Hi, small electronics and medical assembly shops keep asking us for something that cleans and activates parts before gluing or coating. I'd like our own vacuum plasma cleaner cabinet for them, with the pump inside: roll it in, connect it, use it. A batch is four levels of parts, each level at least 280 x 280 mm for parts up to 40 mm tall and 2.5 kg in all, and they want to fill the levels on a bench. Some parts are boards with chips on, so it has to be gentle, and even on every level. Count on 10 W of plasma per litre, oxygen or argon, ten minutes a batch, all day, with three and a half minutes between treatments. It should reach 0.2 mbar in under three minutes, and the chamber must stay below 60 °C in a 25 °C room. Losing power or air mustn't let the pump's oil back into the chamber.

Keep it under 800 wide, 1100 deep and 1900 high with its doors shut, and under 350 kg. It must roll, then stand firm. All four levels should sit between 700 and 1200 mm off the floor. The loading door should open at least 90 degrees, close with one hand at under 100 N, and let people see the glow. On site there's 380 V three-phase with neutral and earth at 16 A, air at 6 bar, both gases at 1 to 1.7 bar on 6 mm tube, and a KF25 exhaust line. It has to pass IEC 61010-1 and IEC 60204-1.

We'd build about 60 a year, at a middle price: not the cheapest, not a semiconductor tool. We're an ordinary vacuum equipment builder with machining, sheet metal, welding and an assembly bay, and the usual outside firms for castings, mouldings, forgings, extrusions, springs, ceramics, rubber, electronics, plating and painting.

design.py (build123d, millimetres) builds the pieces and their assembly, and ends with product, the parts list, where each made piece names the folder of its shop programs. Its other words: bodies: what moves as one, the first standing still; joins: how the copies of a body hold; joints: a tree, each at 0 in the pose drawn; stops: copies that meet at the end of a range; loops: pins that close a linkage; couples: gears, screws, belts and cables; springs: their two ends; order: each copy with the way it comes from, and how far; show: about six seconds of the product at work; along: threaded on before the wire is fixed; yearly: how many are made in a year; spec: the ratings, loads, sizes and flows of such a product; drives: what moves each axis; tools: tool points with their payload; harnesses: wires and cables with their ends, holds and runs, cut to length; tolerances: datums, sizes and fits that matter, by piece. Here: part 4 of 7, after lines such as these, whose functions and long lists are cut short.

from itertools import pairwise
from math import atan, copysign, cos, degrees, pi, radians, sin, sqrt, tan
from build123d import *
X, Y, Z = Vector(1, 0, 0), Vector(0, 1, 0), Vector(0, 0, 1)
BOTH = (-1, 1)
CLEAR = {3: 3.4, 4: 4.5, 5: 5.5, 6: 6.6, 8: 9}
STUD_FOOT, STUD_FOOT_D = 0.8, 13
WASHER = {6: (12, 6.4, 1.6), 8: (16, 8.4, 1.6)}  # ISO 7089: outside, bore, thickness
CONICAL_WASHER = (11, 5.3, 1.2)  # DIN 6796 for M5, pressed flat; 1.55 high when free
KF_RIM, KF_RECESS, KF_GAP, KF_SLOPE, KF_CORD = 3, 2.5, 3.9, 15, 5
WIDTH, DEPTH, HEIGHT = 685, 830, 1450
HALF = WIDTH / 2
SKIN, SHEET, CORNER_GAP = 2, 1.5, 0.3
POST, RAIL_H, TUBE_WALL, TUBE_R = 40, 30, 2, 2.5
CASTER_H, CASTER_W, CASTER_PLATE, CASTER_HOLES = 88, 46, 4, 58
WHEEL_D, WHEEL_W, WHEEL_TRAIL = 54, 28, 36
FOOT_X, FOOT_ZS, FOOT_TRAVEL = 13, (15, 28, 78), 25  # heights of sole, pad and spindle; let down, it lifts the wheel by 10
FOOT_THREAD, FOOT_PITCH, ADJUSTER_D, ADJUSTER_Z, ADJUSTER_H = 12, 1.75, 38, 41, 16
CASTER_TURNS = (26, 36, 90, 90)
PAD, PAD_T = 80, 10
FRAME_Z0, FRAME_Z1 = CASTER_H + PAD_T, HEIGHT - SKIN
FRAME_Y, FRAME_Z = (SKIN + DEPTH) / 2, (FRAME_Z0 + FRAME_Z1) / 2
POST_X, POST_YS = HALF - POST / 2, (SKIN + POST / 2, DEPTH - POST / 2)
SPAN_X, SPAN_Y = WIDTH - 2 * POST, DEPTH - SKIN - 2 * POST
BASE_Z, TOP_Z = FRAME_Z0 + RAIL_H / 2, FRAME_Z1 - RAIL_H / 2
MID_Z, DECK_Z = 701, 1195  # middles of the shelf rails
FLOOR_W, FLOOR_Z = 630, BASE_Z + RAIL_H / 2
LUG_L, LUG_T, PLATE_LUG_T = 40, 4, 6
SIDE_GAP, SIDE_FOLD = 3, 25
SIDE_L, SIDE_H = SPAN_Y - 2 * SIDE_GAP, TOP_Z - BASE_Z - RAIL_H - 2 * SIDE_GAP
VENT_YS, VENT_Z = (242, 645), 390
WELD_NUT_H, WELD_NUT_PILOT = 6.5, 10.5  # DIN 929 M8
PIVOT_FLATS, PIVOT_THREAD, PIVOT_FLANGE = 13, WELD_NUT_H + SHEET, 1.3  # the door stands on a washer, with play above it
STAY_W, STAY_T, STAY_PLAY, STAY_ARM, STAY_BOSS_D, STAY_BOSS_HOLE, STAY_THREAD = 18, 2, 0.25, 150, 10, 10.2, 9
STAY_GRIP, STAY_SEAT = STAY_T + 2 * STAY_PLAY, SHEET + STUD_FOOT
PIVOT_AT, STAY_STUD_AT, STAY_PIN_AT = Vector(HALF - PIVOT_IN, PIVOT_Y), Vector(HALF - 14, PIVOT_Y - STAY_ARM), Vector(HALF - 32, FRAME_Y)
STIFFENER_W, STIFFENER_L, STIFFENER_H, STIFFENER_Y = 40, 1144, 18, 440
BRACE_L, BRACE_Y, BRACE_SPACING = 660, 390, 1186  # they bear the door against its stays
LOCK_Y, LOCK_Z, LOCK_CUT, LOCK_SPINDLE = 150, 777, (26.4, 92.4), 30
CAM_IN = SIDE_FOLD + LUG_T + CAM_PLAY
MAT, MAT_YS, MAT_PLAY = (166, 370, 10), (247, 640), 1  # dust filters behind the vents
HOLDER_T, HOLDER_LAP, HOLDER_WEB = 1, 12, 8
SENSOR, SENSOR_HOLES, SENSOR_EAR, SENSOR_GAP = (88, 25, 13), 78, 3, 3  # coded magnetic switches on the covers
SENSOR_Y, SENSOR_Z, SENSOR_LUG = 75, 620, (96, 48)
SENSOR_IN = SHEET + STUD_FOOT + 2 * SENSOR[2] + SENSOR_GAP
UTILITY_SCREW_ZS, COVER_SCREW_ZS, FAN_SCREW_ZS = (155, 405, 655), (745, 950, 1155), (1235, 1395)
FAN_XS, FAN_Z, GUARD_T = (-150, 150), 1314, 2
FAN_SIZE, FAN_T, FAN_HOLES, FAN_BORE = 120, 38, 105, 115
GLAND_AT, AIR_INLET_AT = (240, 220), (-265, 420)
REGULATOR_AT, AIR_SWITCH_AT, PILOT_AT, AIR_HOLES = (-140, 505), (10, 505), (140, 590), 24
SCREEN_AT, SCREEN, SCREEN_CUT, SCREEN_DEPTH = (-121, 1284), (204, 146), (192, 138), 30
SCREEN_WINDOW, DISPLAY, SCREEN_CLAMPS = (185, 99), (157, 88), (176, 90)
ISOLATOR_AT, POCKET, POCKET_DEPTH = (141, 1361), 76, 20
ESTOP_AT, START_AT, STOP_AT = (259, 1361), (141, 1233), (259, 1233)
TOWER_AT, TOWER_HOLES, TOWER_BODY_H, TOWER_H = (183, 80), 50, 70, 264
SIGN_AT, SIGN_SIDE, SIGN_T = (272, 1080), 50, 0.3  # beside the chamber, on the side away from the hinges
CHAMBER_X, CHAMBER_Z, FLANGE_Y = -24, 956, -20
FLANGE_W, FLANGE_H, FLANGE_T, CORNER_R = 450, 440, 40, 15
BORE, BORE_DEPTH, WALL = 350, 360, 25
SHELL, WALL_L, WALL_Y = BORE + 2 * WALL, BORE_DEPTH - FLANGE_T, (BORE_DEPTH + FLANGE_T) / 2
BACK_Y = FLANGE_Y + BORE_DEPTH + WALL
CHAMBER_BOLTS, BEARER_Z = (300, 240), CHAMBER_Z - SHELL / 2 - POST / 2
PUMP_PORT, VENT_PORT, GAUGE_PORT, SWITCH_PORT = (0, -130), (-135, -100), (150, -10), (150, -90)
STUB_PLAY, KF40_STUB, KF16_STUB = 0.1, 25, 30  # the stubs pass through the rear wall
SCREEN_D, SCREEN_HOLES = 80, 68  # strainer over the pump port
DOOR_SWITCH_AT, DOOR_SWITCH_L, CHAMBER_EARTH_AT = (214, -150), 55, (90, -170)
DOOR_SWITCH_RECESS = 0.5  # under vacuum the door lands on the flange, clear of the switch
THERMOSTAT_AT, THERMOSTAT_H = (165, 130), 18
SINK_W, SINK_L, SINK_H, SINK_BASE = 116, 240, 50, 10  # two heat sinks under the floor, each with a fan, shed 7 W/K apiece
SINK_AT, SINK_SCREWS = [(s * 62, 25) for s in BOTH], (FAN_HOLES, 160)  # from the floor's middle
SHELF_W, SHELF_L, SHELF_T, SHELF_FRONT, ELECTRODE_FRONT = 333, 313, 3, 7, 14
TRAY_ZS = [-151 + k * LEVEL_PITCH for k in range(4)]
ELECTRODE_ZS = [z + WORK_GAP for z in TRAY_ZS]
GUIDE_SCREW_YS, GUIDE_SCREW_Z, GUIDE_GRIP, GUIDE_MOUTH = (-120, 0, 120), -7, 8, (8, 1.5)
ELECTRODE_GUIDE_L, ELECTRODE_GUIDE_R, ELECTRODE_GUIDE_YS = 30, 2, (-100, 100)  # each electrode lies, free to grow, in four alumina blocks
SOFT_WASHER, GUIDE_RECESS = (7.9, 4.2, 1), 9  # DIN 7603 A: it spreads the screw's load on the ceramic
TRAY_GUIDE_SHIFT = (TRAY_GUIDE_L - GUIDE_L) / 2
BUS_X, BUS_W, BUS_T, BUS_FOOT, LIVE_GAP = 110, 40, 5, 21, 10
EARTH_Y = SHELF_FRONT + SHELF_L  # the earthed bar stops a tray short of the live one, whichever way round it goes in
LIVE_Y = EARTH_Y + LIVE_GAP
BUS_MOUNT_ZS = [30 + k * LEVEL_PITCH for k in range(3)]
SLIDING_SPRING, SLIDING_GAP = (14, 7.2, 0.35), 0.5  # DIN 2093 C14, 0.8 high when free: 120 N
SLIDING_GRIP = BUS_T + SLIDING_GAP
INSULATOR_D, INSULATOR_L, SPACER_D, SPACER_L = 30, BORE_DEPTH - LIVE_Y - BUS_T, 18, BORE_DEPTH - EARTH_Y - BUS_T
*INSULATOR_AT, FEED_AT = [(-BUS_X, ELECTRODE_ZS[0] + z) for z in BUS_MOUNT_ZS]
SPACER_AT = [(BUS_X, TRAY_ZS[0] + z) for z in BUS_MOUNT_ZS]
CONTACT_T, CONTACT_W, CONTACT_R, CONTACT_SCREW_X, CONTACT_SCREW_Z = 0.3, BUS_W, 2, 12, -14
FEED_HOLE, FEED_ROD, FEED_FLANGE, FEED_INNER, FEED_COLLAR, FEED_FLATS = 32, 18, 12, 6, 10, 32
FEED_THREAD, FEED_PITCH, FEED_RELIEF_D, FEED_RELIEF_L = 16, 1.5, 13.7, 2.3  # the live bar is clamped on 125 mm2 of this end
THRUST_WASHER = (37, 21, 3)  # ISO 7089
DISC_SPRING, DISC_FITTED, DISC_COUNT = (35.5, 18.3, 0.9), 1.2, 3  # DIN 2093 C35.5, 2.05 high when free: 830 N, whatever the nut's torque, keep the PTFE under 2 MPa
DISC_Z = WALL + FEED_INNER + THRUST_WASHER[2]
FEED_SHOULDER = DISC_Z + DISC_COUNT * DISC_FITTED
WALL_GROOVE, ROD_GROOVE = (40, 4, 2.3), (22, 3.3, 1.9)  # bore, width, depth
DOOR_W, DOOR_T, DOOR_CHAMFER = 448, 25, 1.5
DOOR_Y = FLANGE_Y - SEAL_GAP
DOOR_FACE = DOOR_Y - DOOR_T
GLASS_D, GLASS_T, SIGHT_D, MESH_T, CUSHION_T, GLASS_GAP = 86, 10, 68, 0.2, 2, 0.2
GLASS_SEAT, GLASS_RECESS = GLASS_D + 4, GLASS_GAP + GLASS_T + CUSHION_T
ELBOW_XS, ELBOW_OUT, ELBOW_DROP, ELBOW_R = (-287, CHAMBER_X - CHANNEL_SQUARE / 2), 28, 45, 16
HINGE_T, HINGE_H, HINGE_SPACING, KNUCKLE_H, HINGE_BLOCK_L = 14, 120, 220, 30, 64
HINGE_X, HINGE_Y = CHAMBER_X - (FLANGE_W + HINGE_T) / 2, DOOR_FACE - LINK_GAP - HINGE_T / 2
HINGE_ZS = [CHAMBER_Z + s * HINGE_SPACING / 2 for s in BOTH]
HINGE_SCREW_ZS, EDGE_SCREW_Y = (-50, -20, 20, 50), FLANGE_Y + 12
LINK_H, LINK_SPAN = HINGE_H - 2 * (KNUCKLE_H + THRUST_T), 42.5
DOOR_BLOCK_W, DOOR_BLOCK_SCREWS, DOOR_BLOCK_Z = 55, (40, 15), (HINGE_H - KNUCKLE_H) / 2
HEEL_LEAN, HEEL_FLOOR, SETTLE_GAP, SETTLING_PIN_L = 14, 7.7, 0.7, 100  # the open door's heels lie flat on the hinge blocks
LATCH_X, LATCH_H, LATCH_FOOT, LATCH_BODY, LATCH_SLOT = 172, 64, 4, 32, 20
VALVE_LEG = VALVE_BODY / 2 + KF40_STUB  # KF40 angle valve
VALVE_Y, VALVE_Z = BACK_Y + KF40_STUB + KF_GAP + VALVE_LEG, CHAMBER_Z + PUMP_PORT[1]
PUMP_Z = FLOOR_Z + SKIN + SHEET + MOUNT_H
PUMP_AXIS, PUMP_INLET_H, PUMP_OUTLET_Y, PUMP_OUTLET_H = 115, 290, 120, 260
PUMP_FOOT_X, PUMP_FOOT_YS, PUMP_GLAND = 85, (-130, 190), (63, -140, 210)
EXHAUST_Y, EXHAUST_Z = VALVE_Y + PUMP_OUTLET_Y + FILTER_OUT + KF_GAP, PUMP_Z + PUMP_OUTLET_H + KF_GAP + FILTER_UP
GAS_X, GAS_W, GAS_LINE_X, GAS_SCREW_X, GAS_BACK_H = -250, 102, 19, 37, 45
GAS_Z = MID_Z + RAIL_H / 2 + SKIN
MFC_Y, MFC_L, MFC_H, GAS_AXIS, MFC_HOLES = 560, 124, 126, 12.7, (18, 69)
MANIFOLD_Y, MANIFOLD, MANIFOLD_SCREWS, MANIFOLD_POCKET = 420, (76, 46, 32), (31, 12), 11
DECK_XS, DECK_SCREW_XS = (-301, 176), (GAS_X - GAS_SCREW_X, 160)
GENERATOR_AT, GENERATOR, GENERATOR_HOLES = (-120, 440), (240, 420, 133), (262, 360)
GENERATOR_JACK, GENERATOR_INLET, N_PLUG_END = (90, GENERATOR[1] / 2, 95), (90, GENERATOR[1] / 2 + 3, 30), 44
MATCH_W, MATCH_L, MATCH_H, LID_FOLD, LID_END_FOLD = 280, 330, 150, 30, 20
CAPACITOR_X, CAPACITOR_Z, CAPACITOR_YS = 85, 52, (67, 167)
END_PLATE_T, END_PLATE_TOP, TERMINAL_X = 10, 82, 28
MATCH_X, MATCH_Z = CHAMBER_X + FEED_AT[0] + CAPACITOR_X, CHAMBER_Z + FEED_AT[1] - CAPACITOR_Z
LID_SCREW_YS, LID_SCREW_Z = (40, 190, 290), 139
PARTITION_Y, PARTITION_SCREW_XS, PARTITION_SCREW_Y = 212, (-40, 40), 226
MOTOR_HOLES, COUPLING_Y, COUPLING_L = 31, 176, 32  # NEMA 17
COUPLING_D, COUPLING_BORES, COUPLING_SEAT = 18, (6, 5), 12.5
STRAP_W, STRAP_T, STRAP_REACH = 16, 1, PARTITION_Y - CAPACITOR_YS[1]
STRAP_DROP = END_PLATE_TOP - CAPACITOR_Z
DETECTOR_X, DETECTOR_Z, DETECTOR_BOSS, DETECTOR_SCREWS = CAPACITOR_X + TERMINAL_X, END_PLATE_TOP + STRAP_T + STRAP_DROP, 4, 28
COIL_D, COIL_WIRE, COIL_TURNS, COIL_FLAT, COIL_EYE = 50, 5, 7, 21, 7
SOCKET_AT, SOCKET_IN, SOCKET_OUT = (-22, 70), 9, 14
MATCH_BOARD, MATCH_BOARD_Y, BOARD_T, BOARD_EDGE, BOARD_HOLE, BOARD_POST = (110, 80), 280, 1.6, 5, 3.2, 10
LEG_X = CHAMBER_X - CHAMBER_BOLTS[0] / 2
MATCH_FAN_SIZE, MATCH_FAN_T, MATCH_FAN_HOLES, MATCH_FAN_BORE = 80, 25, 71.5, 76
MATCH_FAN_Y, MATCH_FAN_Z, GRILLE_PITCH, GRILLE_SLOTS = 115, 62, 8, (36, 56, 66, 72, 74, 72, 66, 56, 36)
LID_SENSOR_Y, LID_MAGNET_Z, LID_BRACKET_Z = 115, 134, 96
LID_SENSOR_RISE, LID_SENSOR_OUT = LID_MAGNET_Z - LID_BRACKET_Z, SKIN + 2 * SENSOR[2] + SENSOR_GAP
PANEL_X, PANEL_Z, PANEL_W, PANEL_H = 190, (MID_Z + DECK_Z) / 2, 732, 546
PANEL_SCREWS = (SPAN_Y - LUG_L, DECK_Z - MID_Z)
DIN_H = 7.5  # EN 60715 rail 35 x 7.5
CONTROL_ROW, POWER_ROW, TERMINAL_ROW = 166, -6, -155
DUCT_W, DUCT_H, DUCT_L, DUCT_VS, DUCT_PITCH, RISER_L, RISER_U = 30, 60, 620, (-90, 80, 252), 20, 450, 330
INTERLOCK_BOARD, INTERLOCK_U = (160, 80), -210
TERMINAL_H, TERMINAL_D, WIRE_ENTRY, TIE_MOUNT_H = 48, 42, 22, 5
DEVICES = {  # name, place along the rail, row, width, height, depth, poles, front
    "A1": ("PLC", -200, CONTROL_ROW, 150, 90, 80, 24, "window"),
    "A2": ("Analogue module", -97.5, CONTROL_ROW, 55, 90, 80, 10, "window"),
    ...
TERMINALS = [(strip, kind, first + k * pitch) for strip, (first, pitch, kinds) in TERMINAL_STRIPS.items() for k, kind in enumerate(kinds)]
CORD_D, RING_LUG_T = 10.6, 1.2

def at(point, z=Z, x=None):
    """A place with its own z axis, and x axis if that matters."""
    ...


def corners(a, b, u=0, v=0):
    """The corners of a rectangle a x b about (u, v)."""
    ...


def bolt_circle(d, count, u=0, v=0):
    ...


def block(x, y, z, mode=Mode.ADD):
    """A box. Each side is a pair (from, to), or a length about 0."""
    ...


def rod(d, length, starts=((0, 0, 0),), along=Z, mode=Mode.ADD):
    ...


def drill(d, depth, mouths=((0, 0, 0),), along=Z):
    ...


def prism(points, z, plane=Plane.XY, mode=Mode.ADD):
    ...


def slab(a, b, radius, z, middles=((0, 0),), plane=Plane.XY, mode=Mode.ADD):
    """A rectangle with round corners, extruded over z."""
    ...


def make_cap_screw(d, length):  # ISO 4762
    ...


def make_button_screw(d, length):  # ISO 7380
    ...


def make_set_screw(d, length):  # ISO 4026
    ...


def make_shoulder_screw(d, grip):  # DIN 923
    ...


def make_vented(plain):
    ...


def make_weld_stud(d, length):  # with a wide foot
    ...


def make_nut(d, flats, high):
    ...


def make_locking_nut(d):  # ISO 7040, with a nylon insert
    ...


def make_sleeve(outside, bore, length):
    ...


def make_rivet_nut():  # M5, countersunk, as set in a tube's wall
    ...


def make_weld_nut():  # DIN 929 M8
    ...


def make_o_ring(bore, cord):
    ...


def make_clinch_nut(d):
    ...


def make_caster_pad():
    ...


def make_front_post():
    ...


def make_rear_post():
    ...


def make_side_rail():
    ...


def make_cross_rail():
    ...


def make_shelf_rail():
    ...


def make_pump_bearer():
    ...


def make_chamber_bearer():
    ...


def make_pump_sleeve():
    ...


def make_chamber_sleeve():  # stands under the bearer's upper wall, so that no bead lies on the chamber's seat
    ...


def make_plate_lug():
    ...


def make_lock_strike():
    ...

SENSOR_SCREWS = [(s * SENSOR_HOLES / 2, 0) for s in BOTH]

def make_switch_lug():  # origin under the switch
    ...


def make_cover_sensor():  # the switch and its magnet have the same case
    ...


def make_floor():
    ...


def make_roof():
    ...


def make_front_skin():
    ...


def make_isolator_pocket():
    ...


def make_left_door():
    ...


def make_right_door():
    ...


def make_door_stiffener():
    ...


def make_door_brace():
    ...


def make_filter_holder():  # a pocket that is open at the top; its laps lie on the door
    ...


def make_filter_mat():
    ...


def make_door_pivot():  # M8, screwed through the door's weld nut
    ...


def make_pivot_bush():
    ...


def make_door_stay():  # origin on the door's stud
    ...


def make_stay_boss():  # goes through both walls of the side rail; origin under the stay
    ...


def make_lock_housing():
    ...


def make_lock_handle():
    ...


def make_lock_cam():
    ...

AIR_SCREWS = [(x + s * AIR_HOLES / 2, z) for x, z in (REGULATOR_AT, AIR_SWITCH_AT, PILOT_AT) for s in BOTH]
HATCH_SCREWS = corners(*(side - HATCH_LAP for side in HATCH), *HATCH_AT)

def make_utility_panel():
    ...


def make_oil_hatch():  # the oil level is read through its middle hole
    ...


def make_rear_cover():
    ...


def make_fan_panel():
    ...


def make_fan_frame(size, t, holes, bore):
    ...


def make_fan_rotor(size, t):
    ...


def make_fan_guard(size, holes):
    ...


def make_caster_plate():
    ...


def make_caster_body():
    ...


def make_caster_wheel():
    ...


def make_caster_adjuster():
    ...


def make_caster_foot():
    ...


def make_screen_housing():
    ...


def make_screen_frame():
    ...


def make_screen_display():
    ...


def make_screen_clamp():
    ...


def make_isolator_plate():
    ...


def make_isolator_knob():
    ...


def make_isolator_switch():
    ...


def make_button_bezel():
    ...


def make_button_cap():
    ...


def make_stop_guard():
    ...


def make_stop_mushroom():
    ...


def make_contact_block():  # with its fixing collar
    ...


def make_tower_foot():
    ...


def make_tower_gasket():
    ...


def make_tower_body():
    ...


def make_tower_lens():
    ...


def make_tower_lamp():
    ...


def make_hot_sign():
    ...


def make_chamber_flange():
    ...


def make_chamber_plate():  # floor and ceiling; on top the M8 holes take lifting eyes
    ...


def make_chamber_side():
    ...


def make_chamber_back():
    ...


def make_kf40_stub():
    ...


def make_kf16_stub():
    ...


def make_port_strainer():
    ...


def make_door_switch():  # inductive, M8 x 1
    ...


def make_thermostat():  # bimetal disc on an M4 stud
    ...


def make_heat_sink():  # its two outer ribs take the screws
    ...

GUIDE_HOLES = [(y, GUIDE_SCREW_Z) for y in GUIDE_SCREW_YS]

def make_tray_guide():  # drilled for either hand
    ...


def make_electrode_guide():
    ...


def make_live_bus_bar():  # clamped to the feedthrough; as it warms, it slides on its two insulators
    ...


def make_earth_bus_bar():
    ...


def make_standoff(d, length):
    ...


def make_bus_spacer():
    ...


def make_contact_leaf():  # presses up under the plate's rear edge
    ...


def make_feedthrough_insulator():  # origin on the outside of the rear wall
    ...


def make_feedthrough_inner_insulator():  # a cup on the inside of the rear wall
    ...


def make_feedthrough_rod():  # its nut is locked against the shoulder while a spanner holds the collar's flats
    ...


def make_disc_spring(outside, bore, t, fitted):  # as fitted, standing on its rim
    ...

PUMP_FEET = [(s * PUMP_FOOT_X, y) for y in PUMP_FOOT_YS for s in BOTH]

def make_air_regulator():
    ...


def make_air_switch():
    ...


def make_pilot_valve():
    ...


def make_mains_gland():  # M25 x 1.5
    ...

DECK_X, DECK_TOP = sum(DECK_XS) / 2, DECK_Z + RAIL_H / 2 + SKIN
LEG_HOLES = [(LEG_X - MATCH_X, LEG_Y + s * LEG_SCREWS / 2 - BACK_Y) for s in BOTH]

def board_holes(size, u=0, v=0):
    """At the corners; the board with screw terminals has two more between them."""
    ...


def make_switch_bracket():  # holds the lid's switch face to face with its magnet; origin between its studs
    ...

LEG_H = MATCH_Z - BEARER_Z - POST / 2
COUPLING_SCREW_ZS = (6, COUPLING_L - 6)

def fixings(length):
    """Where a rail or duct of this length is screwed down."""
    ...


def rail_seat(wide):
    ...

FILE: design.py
def make_din_device(wide, high, deep, poles, front=None):
    """A device that snaps on the rail, with a raised front and a row of terminals above and below."""
    nose, shoulder = min(22.5, high / 2 - 14), deep - 14
    half = [(high / 2, -3), (high / 2, shoulder), (nose, shoulder), (nose, deep)]
    row = [(k + 0.5) * wide / poles - wide / 2 for k in range(poles)]
    with BuildPart() as device:
        prism(half + [(-v, w) for v, w in reversed(half)], wide, Plane.YZ)
        rail_seat(wide)
        for s in BOTH:
            drill(min(6, 0.65 * wide / poles), 4, [(u, s * (high / 2 - 6), shoulder) for u in row], -Z)
            drill(min(6, 0.65 * wide / poles), 9, [(u, s * high / 2, WIRE_ENTRY) for u in row], -s * Y)
        if front == "toggles":
            for u in row:
                block((u - 4, u + 4), (-4, 8), (deep, deep + 5))
            block(wide - 6, (4, 9), (deep + 4, deep + 9))
        elif front == "dial":
            rod(0.6 * wide, 3, [(0, 0, deep)])
            block(0.12 * wide, 0.55 * wide, (deep, deep + 0.25 * wide))
        elif front == "vents":
            for v in range(-18, 19, 6):
                block(wide - 10, (v - 1.5, v + 1.5), (deep - 2, deep), Mode.SUBTRACT)
        elif front == "window":
            block(wide - 14, (2, 16), (deep - 1, deep), Mode.SUBTRACT)
            block(14, (-16, -5), (deep - 5, deep), Mode.SUBTRACT)
    return device.part


def make_wire_duct(length, junctions=()):
    """The fingers are broken out where another duct joins."""
    with BuildPart() as duct:
        block(length, DUCT_W, (0, DUCT_H))
        block(length, DUCT_W + 1.2, (DUCT_H - 2, DUCT_H))
        block(length, DUCT_W - 4, (2, DUCT_H), Mode.SUBTRACT)
        with Locations((0, 0, DUCT_H / 2 + 2)), GridLocations(DUCT_PITCH, 0, length // DUCT_PITCH, 1):
            Box(12, DUCT_W, DUCT_H - 16, mode=Mode.SUBTRACT)
        for u in junctions:
            block((u - DUCT_W / 2, u + DUCT_W / 2), DUCT_W, (10, DUCT_H - 6), Mode.SUBTRACT)
        drill(CLEAR[4], 2, [(u, 0) for u in fixings(length)])
    return duct.part


def make_duct_cover(length):
    side = DUCT_W / 2
    half = [(side + 1.8, 1.5), (side + 1.8, -4), (side + 0.1, -3), (side + 0.1, -2), (side + 0.65, -2), (side + 0.65, 0)]
    with BuildPart() as cover:
        prism(half + [(-v, w) for v, w in reversed(half)], length, Plane.YZ)
    return cover.part


def make_tie_mount():  # self-adhesive; the cable lies along x
    with BuildPart() as mount:
        slab(20, 20, 2, (0, 1.5))
        block(11, 5, (0, TIE_MOUNT_H))
        block(6, 5, (1.5, TIE_MOUNT_H - 1.3), Mode.SUBTRACT)
    return mount.part


# ================================================================ places
def on(base, points, z=0, out=Z):
    """Places at the points (u, v) of base, at height z, that look along out."""
    return [base * at((u, v, z), out, X) for u, v in points]


def facing(y):
    """A sheet at y that looks at the operator; its u and v are x and z."""
    return at((0, y, 0), -Y, X)


ORIGIN = Location()
FRONT, REAR = facing(0), facing(DEPTH + SKIN)

# frame
CASTER_AT = corners(WIDTH - PAD, DEPTH - SKIN - PAD, 0, FRAME_Y)
CASTERS = [Location((*p, 0), (0, 0, turn)) for p, turn in zip(CASTER_AT, CASTER_TURNS)]
CASTER_SCREWS = on(ORIGIN, [q for p in CASTER_AT for q in corners(CASTER_HOLES, CASTER_HOLES, *p)], CASTER_H - CASTER_PLATE, -Z)
SIDE_RAILS = [at((s * POST_X, FRAME_Y, z), up, -s * X) for s in BOTH for z, up in ((BASE_Z, Z), (TOP_Z, -Z))]
PANEL = at((PANEL_X, FRAME_Y, PANEL_Z), X, Y)
STRIKES = [at((s * (HALF - SIDE_FOLD - LUG_T), SKIN + POST, LOCK_Z + LOCK_SPINDLE), s * X, Y) for s in BOTH]

# side doors
SIDE_DOORS = [at((s * HALF, FRAME_Y, FRAME_Z), -s * X, -s * Y) for s in BOTH]
STIFFENERS = [at((s * (HALF - SHEET), STIFFENER_Y, FRAME_Z), -s * X, Y) for s in BOTH]
BRACES = [at((s * (HALF - SHEET), BRACE_Y, FRAME_Z + t * BRACE_SPACING / 2), -s * X, Z) for s in BOTH for t in BOTH]
PIVOTS, STAY_STUDS, STAY_PINS = ([at((s * p.X, p.Y, FRAME_Z + t * SIDE_H / 2), -t * Z, Y) for s in BOTH for t in BOTH] for p in (PIVOT_AT, STAY_STUD_AT, STAY_PIN_AT))
STAYS = [at(stud.position, stud.z_axis.direction, pin.position - stud.position) * Pos(0, 0, STAY_SEAT + STAY_PLAY) for stud, pin in zip(STAY_STUDS, STAY_PINS)]
LOCKS = [at((s * HALF, LOCK_Y, LOCK_Z), s * X, s * Y) for s in BOTH]
CAMS = [at((s * (HALF - CAM_IN), LOCK_Y, LOCK_Z + LOCK_SPINDLE), -s * X, -Y) for s in BOTH]
HOLDERS = [at((s * (HALF - SHEET - MAT[2] - HOLDER_T), y, VENT_Z), s * X, s * Y) for s in BOTH for y in MAT_YS]
DOOR_SENSORS = [at((s * (HALF - SENSOR_IN), SENSOR_Y, SENSOR_Z), s * X, -s * Z) for s in BOTH]
DOOR_MAGNETS = [at((s * (HALF - SHEET - STUD_FOOT), SENSOR_Y, SENSOR_Z), -s * X, Z) for s in BOTH]


def ears(sensors):
    return [place for sensor in sensors for place in on(sensor, SENSOR_SCREWS)]


# rear panels
REAR_SCREWS = on(REAR, [(s * POST_X, z) for zs in (UTILITY_SCREW_ZS, COVER_SCREW_ZS, FAN_SCREW_ZS) for s in BOTH for z in zs], 0, -Z)
FAN_AT = [(x, FAN_Z) for x in FAN_XS]
FAN_BOLTS = [q for p in FAN_AT for q in corners(FAN_HOLES, FAN_HOLES, *p)]

# controls
TOUCH_SCREEN = FRONT * Pos(*SCREEN_AT)
CLAMPS = [TOUCH_SCREEN * at((u, v, -SCREEN_DEPTH), Z, u * X) for u, v in corners(*SCREEN_CLAMPS)]
POCKET_BACK = FRONT * Pos(*ISOLATOR_AT, -SKIN - POCKET_DEPTH)
TOWER = Pos(*TOWER_AT, HEIGHT)

# chamber
CHAMBER = Pos(CHAMBER_X, FLANGE_Y, CHAMBER_Z)
BACK = at((CHAMBER_X, BACK_Y, CHAMBER_Z), -Y, X)
CHAMBER_FEET = on(ORIGIN, corners(*CHAMBER_BOLTS, CHAMBER_X, FLANGE_Y + WALL_Y), BEARER_Z - POST / 2, -Z)
KF16_PORTS = on(BACK, (VENT_PORT, GAUGE_PORT, SWITCH_PORT), -KF16_STUB, -Z)
VENT, GAUGE, VACUUM_SWITCH = (port * Pos(0, 0, KF_GAP) for port in KF16_PORTS)
FEED = BACK * at((*FEED_AT, 0), -Z, X)
DOOR_SWITCH = CHAMBER * FRONT * Pos(*DOOR_SWITCH_AT, -DOOR_SWITCH_RECESS)
THERMOSTAT = BACK * at((*THERMOSTAT_AT, 0), -Z, X)
SINKS = on(CHAMBER * Pos(0, WALL_Y), SINK_AT, -SHELL / 2, -Z)
SINK_FANS = [sink * at((0, 0, SINK_H), Z, -Y) for sink in SINKS]  # they blow into the fins
FANS = on(REAR, FAN_AT, SKIN) + SINK_FANS
TRAY_GUIDES = [CHAMBER * at((s * BORE / 2, WALL_Y, z), -s * X, -s * Y) for s in BOTH for z in TRAY_ZS]
ELECTRODE_GUIDES = [CHAMBER * at((s * BORE / 2, WALL_Y + y, z), -s * X, -s * Y) for s in BOTH for z in ELECTRODE_ZS for y in ELECTRODE_GUIDE_YS]
GUIDE_SCREWS = [place for guide in TRAY_GUIDES for place in on(guide, GUIDE_HOLES, GUIDE_GRIP)]
ELECTRODE_GUIDE_SCREWS = [guide * Pos(0, GUIDE_SCREW_Z, GUIDE_GRIP) for guide in ELECTRODE_GUIDES]
LIVE_BAR, EARTH_BAR = (CHAMBER * at((x, y + BUS_T, zs[0]), -Y, X) for x, y, zs in ((-BUS_X, LIVE_Y, ELECTRODE_ZS), (BUS_X, EARTH_Y, TRAY_ZS)))
BUS_MOUNTS = [bar * Pos(0, z, BUS_T) for bar in (LIVE_BAR, EARTH_BAR) for z in BUS_MOUNT_ZS]
SLIDING_MOUNTS, BUS_SCREWS = BUS_MOUNTS[:len(INSULATOR_AT)], BUS_MOUNTS[len(INSULATOR_AT):]
CONTACTS = [CHAMBER * Pos(BUS_X, EARTH_Y, z) for z in TRAY_ZS]
CONTACT_SCREWS = [leaf * at((s * CONTACT_SCREW_X, -CONTACT_T, CONTACT_SCREW_Z), -Y) for leaf in CONTACTS for s in BOTH]
TAB_SCREWS = [CHAMBER * at((s * CONTACT_SCREW_X - BUS_X, LIVE_Y - SHELF_T, z + CONTACT_SCREW_Z), -Y) for z in ELECTRODE_ZS for s in BOTH]
SHELF_Y = FLANGE_Y + SHELF_FRONT + SHELF_L / 2

# door, hinges and latch
DOOR = at((CHAMBER_X, DOOR_Y, CHAMBER_Z), -Y, X)
GLASS_Z = DOOR_T - GLASS_RECESS + GLASS_GAP

ELBOWS = [facing(y) * Pos(x, CHAMBER_Z) for x, y in zip(ELBOW_XS, (0, DOOR_FACE))]
HINGES = [Pos(HINGE_X, HINGE_Y, z) for z in HINGE_ZS]
HINGE_SCREWS = [at((HINGE_X - HINGE_T / 2 + 6.5, EDGE_SCREW_Y, z + v), -X) for z in HINGE_ZS for v in HINGE_SCREW_ZS]
HINGE_BUSHES = [hinge * at((x, 0, s * LINK_H / 2), s * Z) for hinge in HINGES for s in BOTH for x in (0, LINK_SPAN)]
DOOR_BLOCKS = [hinge * at((LINK_SPAN, 0, s * DOOR_BLOCK_Z), s * Z, s * X) for hinge in HINGES for s in BOTH]
SETTLING_SCREWS = [facing(DOOR_FACE) * Pos(HINGE_X + LINK_SPAN + s * DOOR_BLOCK_SCREWS[0] / 2, z, 12 + gap) for z in HINGE_ZS for s, gap in zip(BOTH, (0, SETTLE_GAP))]
LATCH = at((LATCH_X, DOOR_FACE, CHAMBER_Z), -Y, X)

# vacuum line
VALVE, PUMP = Pos(CHAMBER_X, VALVE_Y, VALVE_Z), Pos(CHAMBER_X, VALVE_Y, PUMP_Z)
KF40_JOINTS = [VALVE * at((0, -VALVE_LEG - KF_GAP / 2, 0), Y, Z), VALVE * at((0, 0, -VALVE_LEG - KF_GAP / 2), Z, Y), PUMP * at((0, 0, PUMP_INLET_H + KF_GAP / 2), Z, -Y)]
KF25_JOINTS = [PUMP * at((0, PUMP_OUTLET_Y, PUMP_OUTLET_H + KF_GAP / 2), Z, Y), at((CHAMBER_X, EXHAUST_Y - KF_GAP / 2, EXHAUST_Z), Y, Z)]
KF16_JOINTS = [port * at((0, 0, KF_GAP / 2), Z, Y) for port in KF16_PORTS]
MIST_FILTER = PUMP * Pos(0, PUMP_OUTLET_Y, PUMP_OUTLET_H + KF_GAP)
PUMP_ANCHORS = on(PUMP, PUMP_FEET, FRAME_Z0 - PUMP_Z, -Z)
MOUNT_SCREWS, PUMP_SCREWS = [anchor * Pos(0, 0, WASHER[8][2]) for anchor in PUMP_ANCHORS], on(PUMP, PUMP_FEET, 10)

# gas tray
GAS = Pos(GAS_X, 0, GAS_Z)
GAS_LINES = [GAS * Pos(s * GAS_LINE_X, 0, 0) for s in BOTH]
GAS_VALVES = [line * Pos(0, MANIFOLD_Y, MANIFOLD[2]) for line in GAS_LINES]


def in_gas_lines(y, out=Y):
    return [line * at((0, y, GAS_AXIS), out, X) for line in GAS_LINES]


# RF
MATCHER = Pos(MATCH_X, BACK_Y, MATCH_Z)
CAPACITORS = [MATCHER * Pos(s * CAPACITOR_X, CAPACITOR_YS[0], CAPACITOR_Z) for s in BOTH]  # tune, load
COUPLINGS = [MATCHER * at((s * CAPACITOR_X, COUPLING_Y, CAPACITOR_Z), Y, Z) for s in BOTH]
COUPLING_SCREWS = [coupling * at((6 + shaft / 2, 0, z), X) for coupling in COUPLINGS for z, shaft in zip(COUPLING_SCREW_ZS, COUPLING_BORES)]
STEPPERS = [MATCHER * at((s * CAPACITOR_X, PARTITION_Y + SKIN, CAPACITOR_Z), -Y, X) for s in BOTH]
STRAP_EYE = Pos(0, 4 - STRAP_REACH / 2, 0)
STRAPS = [
    MATCHER * at((-CAPACITOR_X, CAPACITOR_YS[0], END_PLATE_TOP + STRAP_T), -Z, -X) * STRAP_EYE,  # tune rotor to feedthrough
    MATCHER * at((CAPACITOR_X, CAPACITOR_YS[1], END_PLATE_TOP), Z, -X) * STRAP_EYE,  # load rotor to earth
    MATCHER * at((DETECTOR_X, CAPACITOR_YS[1] - DETECTOR_BOSS, END_PLATE_TOP), Z, -X) * STRAP_EYE,  # detector to load stator
]
STRAP_SCREWS = [strap * at((0, STRAP_T - STRAP_REACH / 2 - 4, STRAP_DROP + STRAP_T), Y) for strap in STRAPS]
TERMINAL_SCREWS = on(MATCHER, [(-CAPACITOR_X, CAPACITOR_YS[0]), (CAPACITOR_X, CAPACITOR_YS[1]), (DETECTOR_X, CAPACITOR_YS[1])], END_PLATE_TOP + STRAP_T)
TERMINAL_SCREWS += on(MATCHER, [(s * (TERMINAL_X - CAPACITOR_X), y) for s, y in zip(BOTH, CAPACITOR_YS)], END_PLATE_TOP + 0.4 * COIL_WIRE)
LID_FIXINGS = [MATCHER * at((s * MATCH_W / 2, y, LID_SCREW_Z), s * X) for s in BOTH for y in LID_SCREW_YS]
LID_BRACKET = MATCHER * at((MATCH_W / 2 + STUD_FOOT, LID_SENSOR_Y, LID_BRACKET_Z), X, Y)
LID_SENSOR = LID_BRACKET * at((0, LID_SENSOR_RISE, LID_SENSOR_OUT), -Z, -X)
LID_MAGNET = MATCHER * at((MATCH_W / 2 + SKIN + STUD_FOOT, LID_SENSOR_Y, LID_MAGNET_Z), X, -Y)
MATCHER_FAN = MATCHER * at((-MATCH_W / 2, MATCH_FAN_Y, MATCH_FAN_Z), -X, Y)
MATCHER_FAN_BOLTS = on(MATCHER_FAN, corners(MATCH_FAN_HOLES, MATCH_FAN_HOLES))
PARTITION_FEET = [(x, PARTITION_SCREW_Y) for x in PARTITION_SCREW_XS]
BOARD_POSTS = on(MATCHER, board_holes(MATCH_BOARD, 0, MATCH_BOARD_Y)) + on(PANEL, board_holes(INTERLOCK_BOARD, INTERLOCK_U, POWER_ROW))
GENERATOR_FEET = corners(*GENERATOR_HOLES, *GENERATOR_AT)
FLIP = Rot(180, 0, 0)


def on_rail(u, row):
    return PANEL * Pos(u, row, SKIN + DIN_H)


def rail_device(tag):
    _, u, row, *sizes = DEVICES[tag]
    return on_rail(u, row) * make_din_device(*sizes)


def rail_terminals(kind, pitch):
    return copies(make_din_device(pitch, TERMINAL_H, TERMINAL_D, 1), [on_rail(u, TERMINAL_ROW) for _, own, u in TERMINALS if own == kind])


GAS_TRAY_SCREWS = on(GAS, [(s * GAS_SCREW_X, y) for y in POST_YS for s in BOTH])
DECK_SCREWS = on(ORIGIN, [(x, y) for y in POST_YS for x in DECK_SCREW_XS], DECK_TOP)
FOOT_SCREWS = on(MATCHER, LEG_HOLES, SKIN - LEG_H)
MATCHER_SOCKET = MATCHER * at((SOCKET_AT[0], MATCH_L, SOCKET_AT[1]), Y, X)
N_PLUGS = [Pos(*GENERATOR_AT, DECK_TOP) * at(GENERATOR_JACK, Y, X), MATCHER * at((DETECTOR_X, MATCH_L - SKIN, DETECTOR_Z), Y, X)]

# tie mounts: the copy that they stick on, the place, the way they look, the way of the cable, its diameter
BEARER_IN = (CHAMBER_BOLTS[0] - POST) / 2
PANEL_EDGE, MATCH_BACK, SIGNAL_Y = PANEL_Z - PANEL_H / 2, BACK_Y + MATCH_L, 565
TIES = {
    "gas 1": ("Gas tray-1", (GAS_X - 15, 270, GAS_Z), Z, -Y, 4),
    "gas 2": ("Chamber side-1", (CHAMBER_X - SHELL / 2, 190, 795), -X, Z, 4),
    "gas 3": ("Chamber side-1", (CHAMBER_X - SHELL / 2, 190, 880), -X, Z, 4),
    "gas 4": ("Chamber side-1", (CHAMBER_X - SHELL / 2, 120, CHAMBER_Z), -X, -Y, 4),
    "valves 1": ("Chamber bearer-1", (CHAMBER_X - BEARER_IN, 570, BEARER_Z), X, Y, 6),
    "valves 2": ("Chamber bearer-1", (CHAMBER_X - BEARER_IN, 715, BEARER_Z), X, Y, 6),
    "valves 3": ("Shelf rail-3", (-70, DEPTH - POST, MID_Z), -Y, X, 6),
    "valves 4": ("Shelf rail-3", (50, DEPTH - POST, MID_Z), -Y, X, 7),
    **{f"valves {5 + k}": ("Chamber bearer-2", (CHAMBER_X + CHAMBER_BOLTS[0] / 2, 700 - 90 * k, BEARER_Z - POST / 2), -Z, -Y, 9) for k in range(3)},
    "valves 8": ("Electrical plate-1", (PANEL_X + SKIN, 400, 722), X, Z, 9),
    "valves 9": ("Chamber bearer-2", (CHAMBER_X + BEARER_IN, 580, BEARER_Z), -X, -Z, 4),
    "valves 10": ("Chamber bearer-1", (LEG_X, 500, BEARER_Z + POST / 2), Z, Y, 5),
    "valves 11": ("Electrical plate-1", (PANEL_X + 11, 415, PANEL_EDGE), -Z, X, 9),
    "valves 12": ("Chamber back-1", (0, BACK_Y - WALL / 2 + 1, CHAMBER_Z - SHELL / 2), -Z, X, 4),
    "valves 13": ("Chamber bearer-2", (CHAMBER_X + CHAMBER_BOLTS[0] / 2, 385, BEARER_Z - POST / 2), -Z, X, 5),
    "air": ("Chamber bearer-2", (CHAMBER_X + BEARER_IN, 670, BEARER_Z), -X, Z, 6),
    **{f"pump {1 + k}": ("Electrical plate-1", (PANEL_X + 11, 470 + 55 * k, PANEL_EDGE), -Z, Y, 9) for k in range(2)},
    "earth": ("Electrical plate-1", (PANEL_X + 11, 645, PANEL_EDGE), -Z, -X, 4),
    **{f"cord {1 + k}": ("Rear post-2", (SPAN_X / 2, POST_YS[1], 320 + 125 * k), -X, Z, CORD_D) for k in range(3)},
    "cord 4": ("Electrical plate-1", (PANEL_X + 11, 705, PANEL_EDGE), -Z, -Y, CORD_D),
    "generator": ("Deck-1", (110, 697, DECK_TOP), Z, -X, 7),
    **{f"front {1 + k}": ("Deck-1", (130 - 140 * k, 100, DECK_TOP), Z, -X, 5) for k in range(2)},
    "front 3": ("Front skin-1", (210, SKIN, 1370), Y, Z, 6),
    **{f"fans {1 + k}": ("Cross rail-4", (125 * k, POST_YS[1], TOP_Z - RAIL_H / 2), -Z, X, 4) for k in range(3)},
    **{f"fans {4 + k}": ("Rear post-2", (SPAN_X / 2, POST_YS[1], z), -X, -Z, 5) for k, z in enumerate((1320, 1250, 1140, 1020, 900, 780))},
    **{f"fans {10 + k}": ("Electrical plate-1", (PANEL_X + SKIN, 700 - 92 * k, 700), X, -Y, 5) for k in range(3)},
    "fans 13": ("Shelf rail-3", (260, DEPTH - POST, MID_Z), -Y, -X, 5),
    "door 1": ("Electrical plate-1", (PANEL_X + SKIN, 60, 750), X, -Z, 3.5),
    **{f"door {2 + k}": ("Electrical plate-1", (PANEL_X + SKIN, 130 + 158 * k, 705), X, Y, 7) for k in range(2)},
    **{f"side {1 + k}": ("Shelf rail-1", (120 * k - 250, POST_YS[0] + 5, MID_Z - RAIL_H / 2), -Z, X, 6) for k in range(5)},
    "signals 1": ("Matcher case-1", (40, MATCH_BACK, 1030), Y, X, 10),
    "signals 2": ("Electrical plate-1", (PANEL_X, 655, 925), -X, -Z, 12),
    "signals 3": ("Matcher case-1", (-160, SIGNAL_Y, MATCH_Z), -Z, X, 11),
    "signals 4": ("Matcher case-1", (60, SIGNAL_Y, MATCH_Z), -Z, X, 11),
    "signals 5": ("Electrical plate-1", (PANEL_X, 610, 830), -X, -Z, 16),
    "signals 6": ("Electrical plate-1", (PANEL_X, 440, 735), -X, -Y, 16),
    "signals 7": ("Electrical plate-1", (PANEL_X + 11, 290, PANEL_EDGE), -Z, -Y, 16),
    "signals 8": ("Electrical plate-1", (PANEL_X + 11, 230, PANEL_EDGE), -Z, -Y, 15),
    "signals 9": ("Matcher case-1", (-50, SIGNAL_Y, MATCH_Z), -Z, X, 11),
    "signals 10": ("Electrical plate-1", (PANEL_X, 470, 1070), -X, Y, 4),
    "signals 11": ("Electrical plate-1", (PANEL_X, 530, 985), -X, -Z, 6),
    "signals 12": ("Electrical plate-1", (PANEL_X, 530, 735), -X, -Y, 16),
    "signals 13": ("Matcher case-1", (-20, MATCH_BACK, 1095), Y, -Z, 7),
    "signals 14": ("Electrical plate-1", (PANEL_X, 675, 990), -X, -Z, 12),
    "signals 15": ("Electrical plate-1", (PANEL_X, 590, 935), -X, -Z, 12),
    **{f"feed {1 + k}": ("Electrical plate-1", (PANEL_X + 11, 620 - 120 * k, PANEL_EDGE + PANEL_H), Z, -Y, 10) for k in range(4)},
    **{f"mains {1 + k}": ("Deck-1", (140, 620 - 120 * k, DECK_TOP), Z, -Y, 10) for k in range(4)},
}

# earth studs: the copy that they are welded to, their place, the way they point
EARTH_STUDS = [
    ("Shelf rail-3", (150, DEPTH - POST, MID_Z), -Y),
    ("Chamber bearer-2", (CHAMBER_X + BEARER_IN, 420, BEARER_Z), -X),
    *[("Floor-1", (s * 270, 690, FLOOR_Z + SKIN), Z) for s in BOTH],
    *[(f"{side} door-1", (s * (HALF - SHEET), 745, 260), -s * X) for side, s in zip(("Left", "Right"), BOTH)],
    ("Floor-1", (165, 720, FLOOR_Z + SKIN), Z),
    ("Utility panel-1", (165, DEPTH, 220), -Y),
    *[stud for panel, z in (("Rear cover-1", 1130), ("Fan panel-1", 1370)) for stud in (("Rear post-1", (-SPAN_X / 2, POST_YS[1], z), X), (panel, (-235, DEPTH, z), -Y))],
]
STUDS = [at(place, out) for _, place, out in EARTH_STUDS]
CHAMBER_EARTH = BACK * at((*CHAMBER_EARTH_AT, 0), -Z)
EARTH_SEATS = [stud * Pos(0, 0, STUD_FOOT) for stud in STUDS]


def copies(piece, places, lift=0):
    return [place * Pos(0, 0, lift) * piece for place in places]


if __name__ == "__main__":
    assembly = Compound(children=[
        *copies(make_caster_pad(), on(ORIGIN, CASTER_AT, CASTER_H)),  # Caster pad
        *copies(make_front_post(), [Pos(s * POST_X, POST_YS[0], FRAME_Z) for s in BOTH]),  # Front post
        *copies(make_rear_post(), [Pos(s * POST_X, POST_YS[1], FRAME_Z) for s in BOTH]),  # Rear post
        *copies(make_side_rail(), SIDE_RAILS),  # Side rail
        *copies(make_cross_rail(), [Pos(0, y, z) for y in POST_YS for z in (BASE_Z, TOP_Z)]),  # Cross rail
        *copies(make_shelf_rail(), [Pos(0, y, z) for y in POST_YS for z in (MID_Z, DECK_Z)]),  # Shelf rail
        *copies(make_pump_bearer(), [Pos(CHAMBER_X + s * PUMP_FOOT_X, FRAME_Y, BASE_Z) for s in BOTH]),  # Pump bearer
        *copies(make_chamber_bearer(), [Pos(CHAMBER_X + s * CHAMBER_BOLTS[0] / 2, FRAME_Y, BEARER_Z) for s in BOTH]),  # Chamber bearer
        *copies(make_pump_sleeve(), PUMP_ANCHORS, -RAIL_H),  # Pump sleeve
        *copies(make_chamber_sleeve(), CHAMBER_FEET, TUBE_WALL - POST),  # Chamber sleeve
        *copies(make_stay_boss(), STAY_PINS, STAY_SEAT),  # Stay boss
        *copies(make_plate_lug(), on(PANEL, corners(*PANEL_SCREWS), -PLATE_LUG_T)),  # Plate lug
        *copies(make_lock_strike(), STRIKES),  # Lock strike
        *copies(make_switch_lug(), DOOR_SENSORS, -LUG_T),  # Switch lug
        Pos(0, FRAME_Y, FLOOR_Z) * make_floor(),  # Floor-1
        Pos(0, FRAME_Y, FRAME_Z1) * make_roof(),  # Roof-1
        facing(SKIN) * make_front_skin(),  # Front skin-1
        POCKET_BACK * make_isolator_pocket(),  # Isolator pocket-1

        *copies(make_caster_plate(), on(ORIGIN, CASTER_AT)),  # Caster plate
        *copies(make_caster_body(), CASTERS),  # Caster body
        *copies(make_caster_wheel(), [caster * at((-WHEEL_TRAIL, 0, WHEEL_D / 2), Y) for caster in CASTERS]),  # Caster wheel
        *copies(make_caster_adjuster(), [caster * Pos(FOOT_X, 0, ADJUSTER_Z) for caster in CASTERS]),  # Caster adjuster
        *copies(make_caster_foot(), [caster * Pos(FOOT_X, 0, 0) for caster in CASTERS]),  # Caster foot
        *copies(make_button_screw(6, 12), CASTER_SCREWS),  # Caster screw

        SIDE_DOORS[0] * make_left_door(),  # Left door-1
        SIDE_DOORS[1] * make_right_door(),  # Right door-1
        *copies(make_door_stiffener(), STIFFENERS),  # Door stiffener
        *copies(make_door_brace(), BRACES),  # Door brace
        *copies(make_weld_nut(), PIVOTS, SHEET),  # Pivot weld nut
        *copies(make_door_pivot(), PIVOTS, SHEET + WELD_NUT_H),  # Door pivot
        *copies(make_pivot_bush(), PIVOTS, -SIDE_GAP),  # Pivot bush
        *copies(make_sleeve(*WASHER[6]), PIVOTS[::2], PIVOT_FLANGE - SIDE_GAP),  # Pivot washer
        *copies(make_weld_stud(6, 12), STAY_STUDS, SHEET),  # Stay stud
        *copies(make_door_stay(), STAYS),  # Door stay
        *copies(make_locking_nut(6), STAY_STUDS, STAY_SEAT + STAY_GRIP),  # Stay nut
        *copies(make_shoulder_screw(5, STAY_GRIP), STAY_PINS, STAY_SEAT + STAY_GRIP),  # Stay screw
        *copies(make_lock_housing(), LOCKS),  # Lock housing
        *copies(make_lock_handle(), [lock * Pos(0, LOCK_SPINDLE) for lock in LOCKS]),  # Lock handle
        *copies(make_lock_cam(), CAMS),  # Lock cam
        *copies(make_button_screw(5, 8), CAMS, LUG_T),  # Cam screw
        *copies(make_filter_holder(), HOLDERS),  # Filter holder
        *copies(make_filter_mat(), HOLDERS, HOLDER_T),  # Filter mat

        *copies(make_cover_sensor(), DOOR_SENSORS + [LID_SENSOR]),  # Cover switch
        *copies(make_cover_sensor(), DOOR_MAGNETS + [LID_MAGNET]),  # Cover magnet
        *copies(make_button_screw(4, 8), ears(DOOR_SENSORS), SENSOR_EAR),  # Lug screw
        *copies(make_weld_stud(4, 10), ears(DOOR_MAGNETS), -STUD_FOOT),  # Door stud
        *copies(make_weld_stud(4, 10), ears([LID_BRACKET, LID_MAGNET]), -STUD_FOOT),  # Matcher stud
        *copies(make_locking_nut(4), ears(DOOR_MAGNETS + [LID_SENSOR, LID_MAGNET]), SENSOR_EAR),  # Stud nut
        LID_BRACKET * make_switch_bracket(),  # Switch bracket-1
        *copies(make_locking_nut(4), ears([LID_BRACKET]), SKIN),  # Bracket nut
        *copies(make_button_screw(4, 12), [ear * FLIP for ear in ears([LID_SENSOR])], SKIN),  # Bracket screw

        REAR * make_utility_panel(),  # Utility panel-1
        REAR * Pos(0, 0, -SKIN) * make_oil_hatch(),  # Oil hatch-1
        *copies(make_clinch_nut(5), on(REAR, HATCH_SCREWS, SKIN)),  # Hatch nut
        *copies(make_button_screw(5, 8), on(REAR, HATCH_SCREWS, -SKIN, -Z)),  # Hatch screw
        REAR * make_rear_cover(),  # Rear cover-1
        REAR * make_fan_panel(),  # Fan panel-1
        *copies(make_button_screw(5, 12), REAR_SCREWS),  # Panel screw
        *copies(make_rivet_nut(), REAR_SCREWS + GAS_TRAY_SCREWS + DECK_SCREWS + FOOT_SCREWS, -SKIN),  # Rivet nut
        *copies(make_fan_frame(FAN_SIZE, FAN_T, FAN_HOLES, FAN_BORE), FANS),  # Fan frame
        *copies(make_fan_rotor(FAN_SIZE, FAN_T), FANS),  # Fan rotor
        *copies(make_fan_guard(FAN_SIZE, FAN_HOLES), on(REAR, FAN_AT, -GUARD_T) + [fan * Pos(0, 0, FAN_T) for fan in FANS]),  # Fan guard
        *copies(make_cap_screw(4, 50), on(REAR, FAN_BOLTS, -GUARD_T, -Z) + [place for fan in SINK_FANS for place in on(fan, corners(FAN_HOLES, FAN_HOLES), FAN_T + GUARD_T)]),  # Fan screw
        *copies(make_locking_nut(4), on(REAR, FAN_BOLTS, SKIN + FAN_T + GUARD_T)),  # Fan nut
        REAR * Pos(*GLAND_AT) * FLIP * make_mains_gland(),  # Mains gland-1
        REAR * Pos(*GLAND_AT, SKIN) * make_nut(25, 32, 6),  # Gland nut-1
        REAR * Pos(*REGULATOR_AT, SKIN) * make_air_regulator(),  # Air regulator-1
        REAR * Pos(*AIR_SWITCH_AT, SKIN) * make_air_switch(),  # Air pressure switch-1
        REAR * Pos(*PILOT_AT, SKIN) * make_pilot_valve(),  # Pilot valve-1
        *copies(make_button_screw(4, 8), on(REAR, AIR_SCREWS, 0, -Z)),  # Air unit screw

        TOUCH_SCREEN * make_screen_housing(),  # Screen housing-1
        TOUCH_SCREEN * make_screen_frame(),  # Screen frame-1
        TOUCH_SCREEN * make_screen_display(),  # Screen display-1
        *copies(make_screen_clamp(), CLAMPS),  # Screen clamp
        *copies(make_cap_screw(4, 10), [clamp * FLIP for clamp in CLAMPS], 3),  # Screen screw
        POCKET_BACK * Pos(0, 0, SHEET) * make_isolator_plate(),  # Isolator plate-1
        POCKET_BACK * Pos(0, 0, SHEET) * make_isolator_knob(),  # Isolator knob-1
        POCKET_BACK * make_isolator_switch(),  # Isolator switch-1
        *copies(make_button_bezel(), on(FRONT, [START_AT])),  # Start bezel
        *copies(make_button_cap(), on(FRONT, [START_AT])),  # Start button
        *copies(make_button_bezel(), on(FRONT, [STOP_AT])),  # Stop bezel
        *copies(make_button_cap(), on(FRONT, [STOP_AT])),  # Stop button
        FRONT * Pos(*ESTOP_AT) * make_stop_guard(),  # Emergency stop guard-1
        FRONT * Pos(*ESTOP_AT) * make_stop_mushroom(),  # Emergency stop button-1
        *copies(make_contact_block(), on(FRONT, [START_AT], -SKIN)),  # Make contact block
        *copies(make_contact_block(), on(FRONT, [STOP_AT, ESTOP_AT], -SKIN)),  # Break contact block
        TOWER * make_tower_foot(),  # Tower foot-1
        TOWER * make_tower_gasket(),  # Tower gasket-1
        TOWER * make_tower_body(),  # Tower body-1
        TOWER * make_tower_lens(),  # Tower lens-1
        TOWER * make_tower_lamp(),  # Tower lamp-1
        FRONT * Pos(*SIGN_AT) * make_hot_sign(),  # Hot sign-1
        *copies(make_button_screw(4, 6), on(TOWER, corners(TOWER_HOLES, TOWER_HOLES), -SKIN, -Z)),  # Tower screw

        CHAMBER * at((0, FLANGE_T, 0), -Y, X) * make_chamber_flange(),  # Chamber flange-1
        *copies(make_chamber_plate(), [CHAMBER * at((0, WALL_Y, s * SHELL / 2), -s * Z, X) for s in BOTH]),  # Chamber plate
        *copies(make_chamber_side(), [CHAMBER * at((s * SHELL / 2, WALL_Y, 0), -s * X, -s * Y) for s in BOTH]),  # Chamber side
        BACK * make_chamber_back(),  # Chamber back-1
        *copies(make_kf40_stub(), on(BACK, [PUMP_PORT], -KF40_STUB, -Z)),  # KF40 stub
        *copies(make_kf16_stub(), KF16_PORTS),  # KF16 stub
        *copies(make_sleeve(*WASHER[8]), CHAMBER_FEET + PUMP_ANCHORS),  # Bearer washer
        *copies(make_cap_screw(8, 55), CHAMBER_FEET, WASHER[8][2]),  # Chamber screw
        BACK * Pos(*PUMP_PORT, WALL) * make_port_strainer(),  # Port strainer-1
        *copies(make_vented(make_button_screw(4, 10)), on(BACK, bolt_circle(SCREEN_HOLES, 2, *PUMP_PORT), WALL + SKIN)),  # Strainer screw
        DOOR_SWITCH * make_door_switch(),  # Door switch-1
        CHAMBER * FRONT * at((*DOOR_SWITCH_AT, -FLANGE_T), -Z, Y) * make_nut(8, 13, 4),  # Sensor nut-1
        THERMOSTAT * make_thermostat(),  # Chamber thermostat-1
        *copies(make_heat_sink(), SINKS),  # Heat sink
        *copies(make_cap_screw(5, 60), [place for sink in SINKS for place in on(sink, corners(*SINK_SCREWS), SINK_H)]),  # Heat sink screw

        FEED * make_feedthrough_insulator(),  # Feedthrough insulator-1
        FEED * Pos(0, 0, -1.15) * make_o_ring(WALL_GROOVE[0], 3),  # Insulator seal-1
        FEED * Pos(0, 0, FEED_FLANGE - 0.95) * make_o_ring(ROD_GROOVE[0], 2.5),  # Rod seal-1
        FEED * make_feedthrough_rod(),  # Feedthrough rod-1
        BACK * Pos(*FEED_AT, WALL) * make_feedthrough_inner_insulator(),  # Feedthrough inner insulator-1
        BACK * Pos(*FEED_AT, WALL + FEED_INNER) * make_sleeve(*THRUST_WASHER),  # Feedthrough washer-1
        *copies(make_disc_spring(*DISC_SPRING, DISC_FITTED), [BACK * at((*FEED_AT, DISC_Z + (k + k % 2) * DISC_FITTED), (-1) ** k * Z) for k in range(DISC_COUNT)]),  # Disc spring
        BACK * Pos(*FEED_AT, FEED_SHOULDER) * make_nut(FEED_THREAD, 24, 8),  # Feedthrough nut-1
        *copies(make_vented(make_set_screw(5, 16)), on(BACK, INSULATOR_AT + SPACER_AT, WALL + 8)),  # Standoff stud
        *copies(make_standoff(INSULATOR_D, INSULATOR_L), on(BACK, INSULATOR_AT, WALL)),  # Bus insulator

        *copies(make_bus_spacer(), on(BACK, SPACER_AT, WALL)),  # Bus spacer
        LIVE_BAR * make_live_bus_bar(),  # Live bus bar-1
        EARTH_BAR * make_earth_bus_bar(),  # Earth bus bar-1
        *copies(make_sleeve(*CONICAL_WASHER), BUS_SCREWS),  # Bus spring washer
        *copies(make_vented(make_button_screw(5, 14)), BUS_SCREWS, CONICAL_WASHER[2]),  # Bus screw
        *copies(make_disc_spring(*SLIDING_SPRING, SLIDING_GAP), SLIDING_MOUNTS),  # Bus disc spring
        *copies(make_vented(make_shoulder_screw(5, SLIDING_GRIP)), SLIDING_MOUNTS, SLIDING_GAP),  # Shoulder screw
        *copies(make_contact_leaf(), CONTACTS),  # Contact leaf
        *copies(make_button_screw(4, 6), CONTACT_SCREWS),  # Contact screw
        *copies(make_tray_guide(), [Pos(0, -TRAY_GUIDE_SHIFT) * guide for guide in TRAY_GUIDES]),  # Tray guide
        *copies(make_electrode_guide(), ELECTRODE_GUIDES),  # Electrode guide
        *copies(make_vented(make_cap_screw(4, 16)), GUIDE_SCREWS),  # Guide screw
        *copies(make_sleeve(*SOFT_WASHER), ELECTRODE_GUIDE_SCREWS),  # Electrode guide washer
        *copies(make_vented(make_button_screw(4, 16)), ELECTRODE_GUIDE_SCREWS, SOFT_WASHER[2]),  # Electrode guide screw
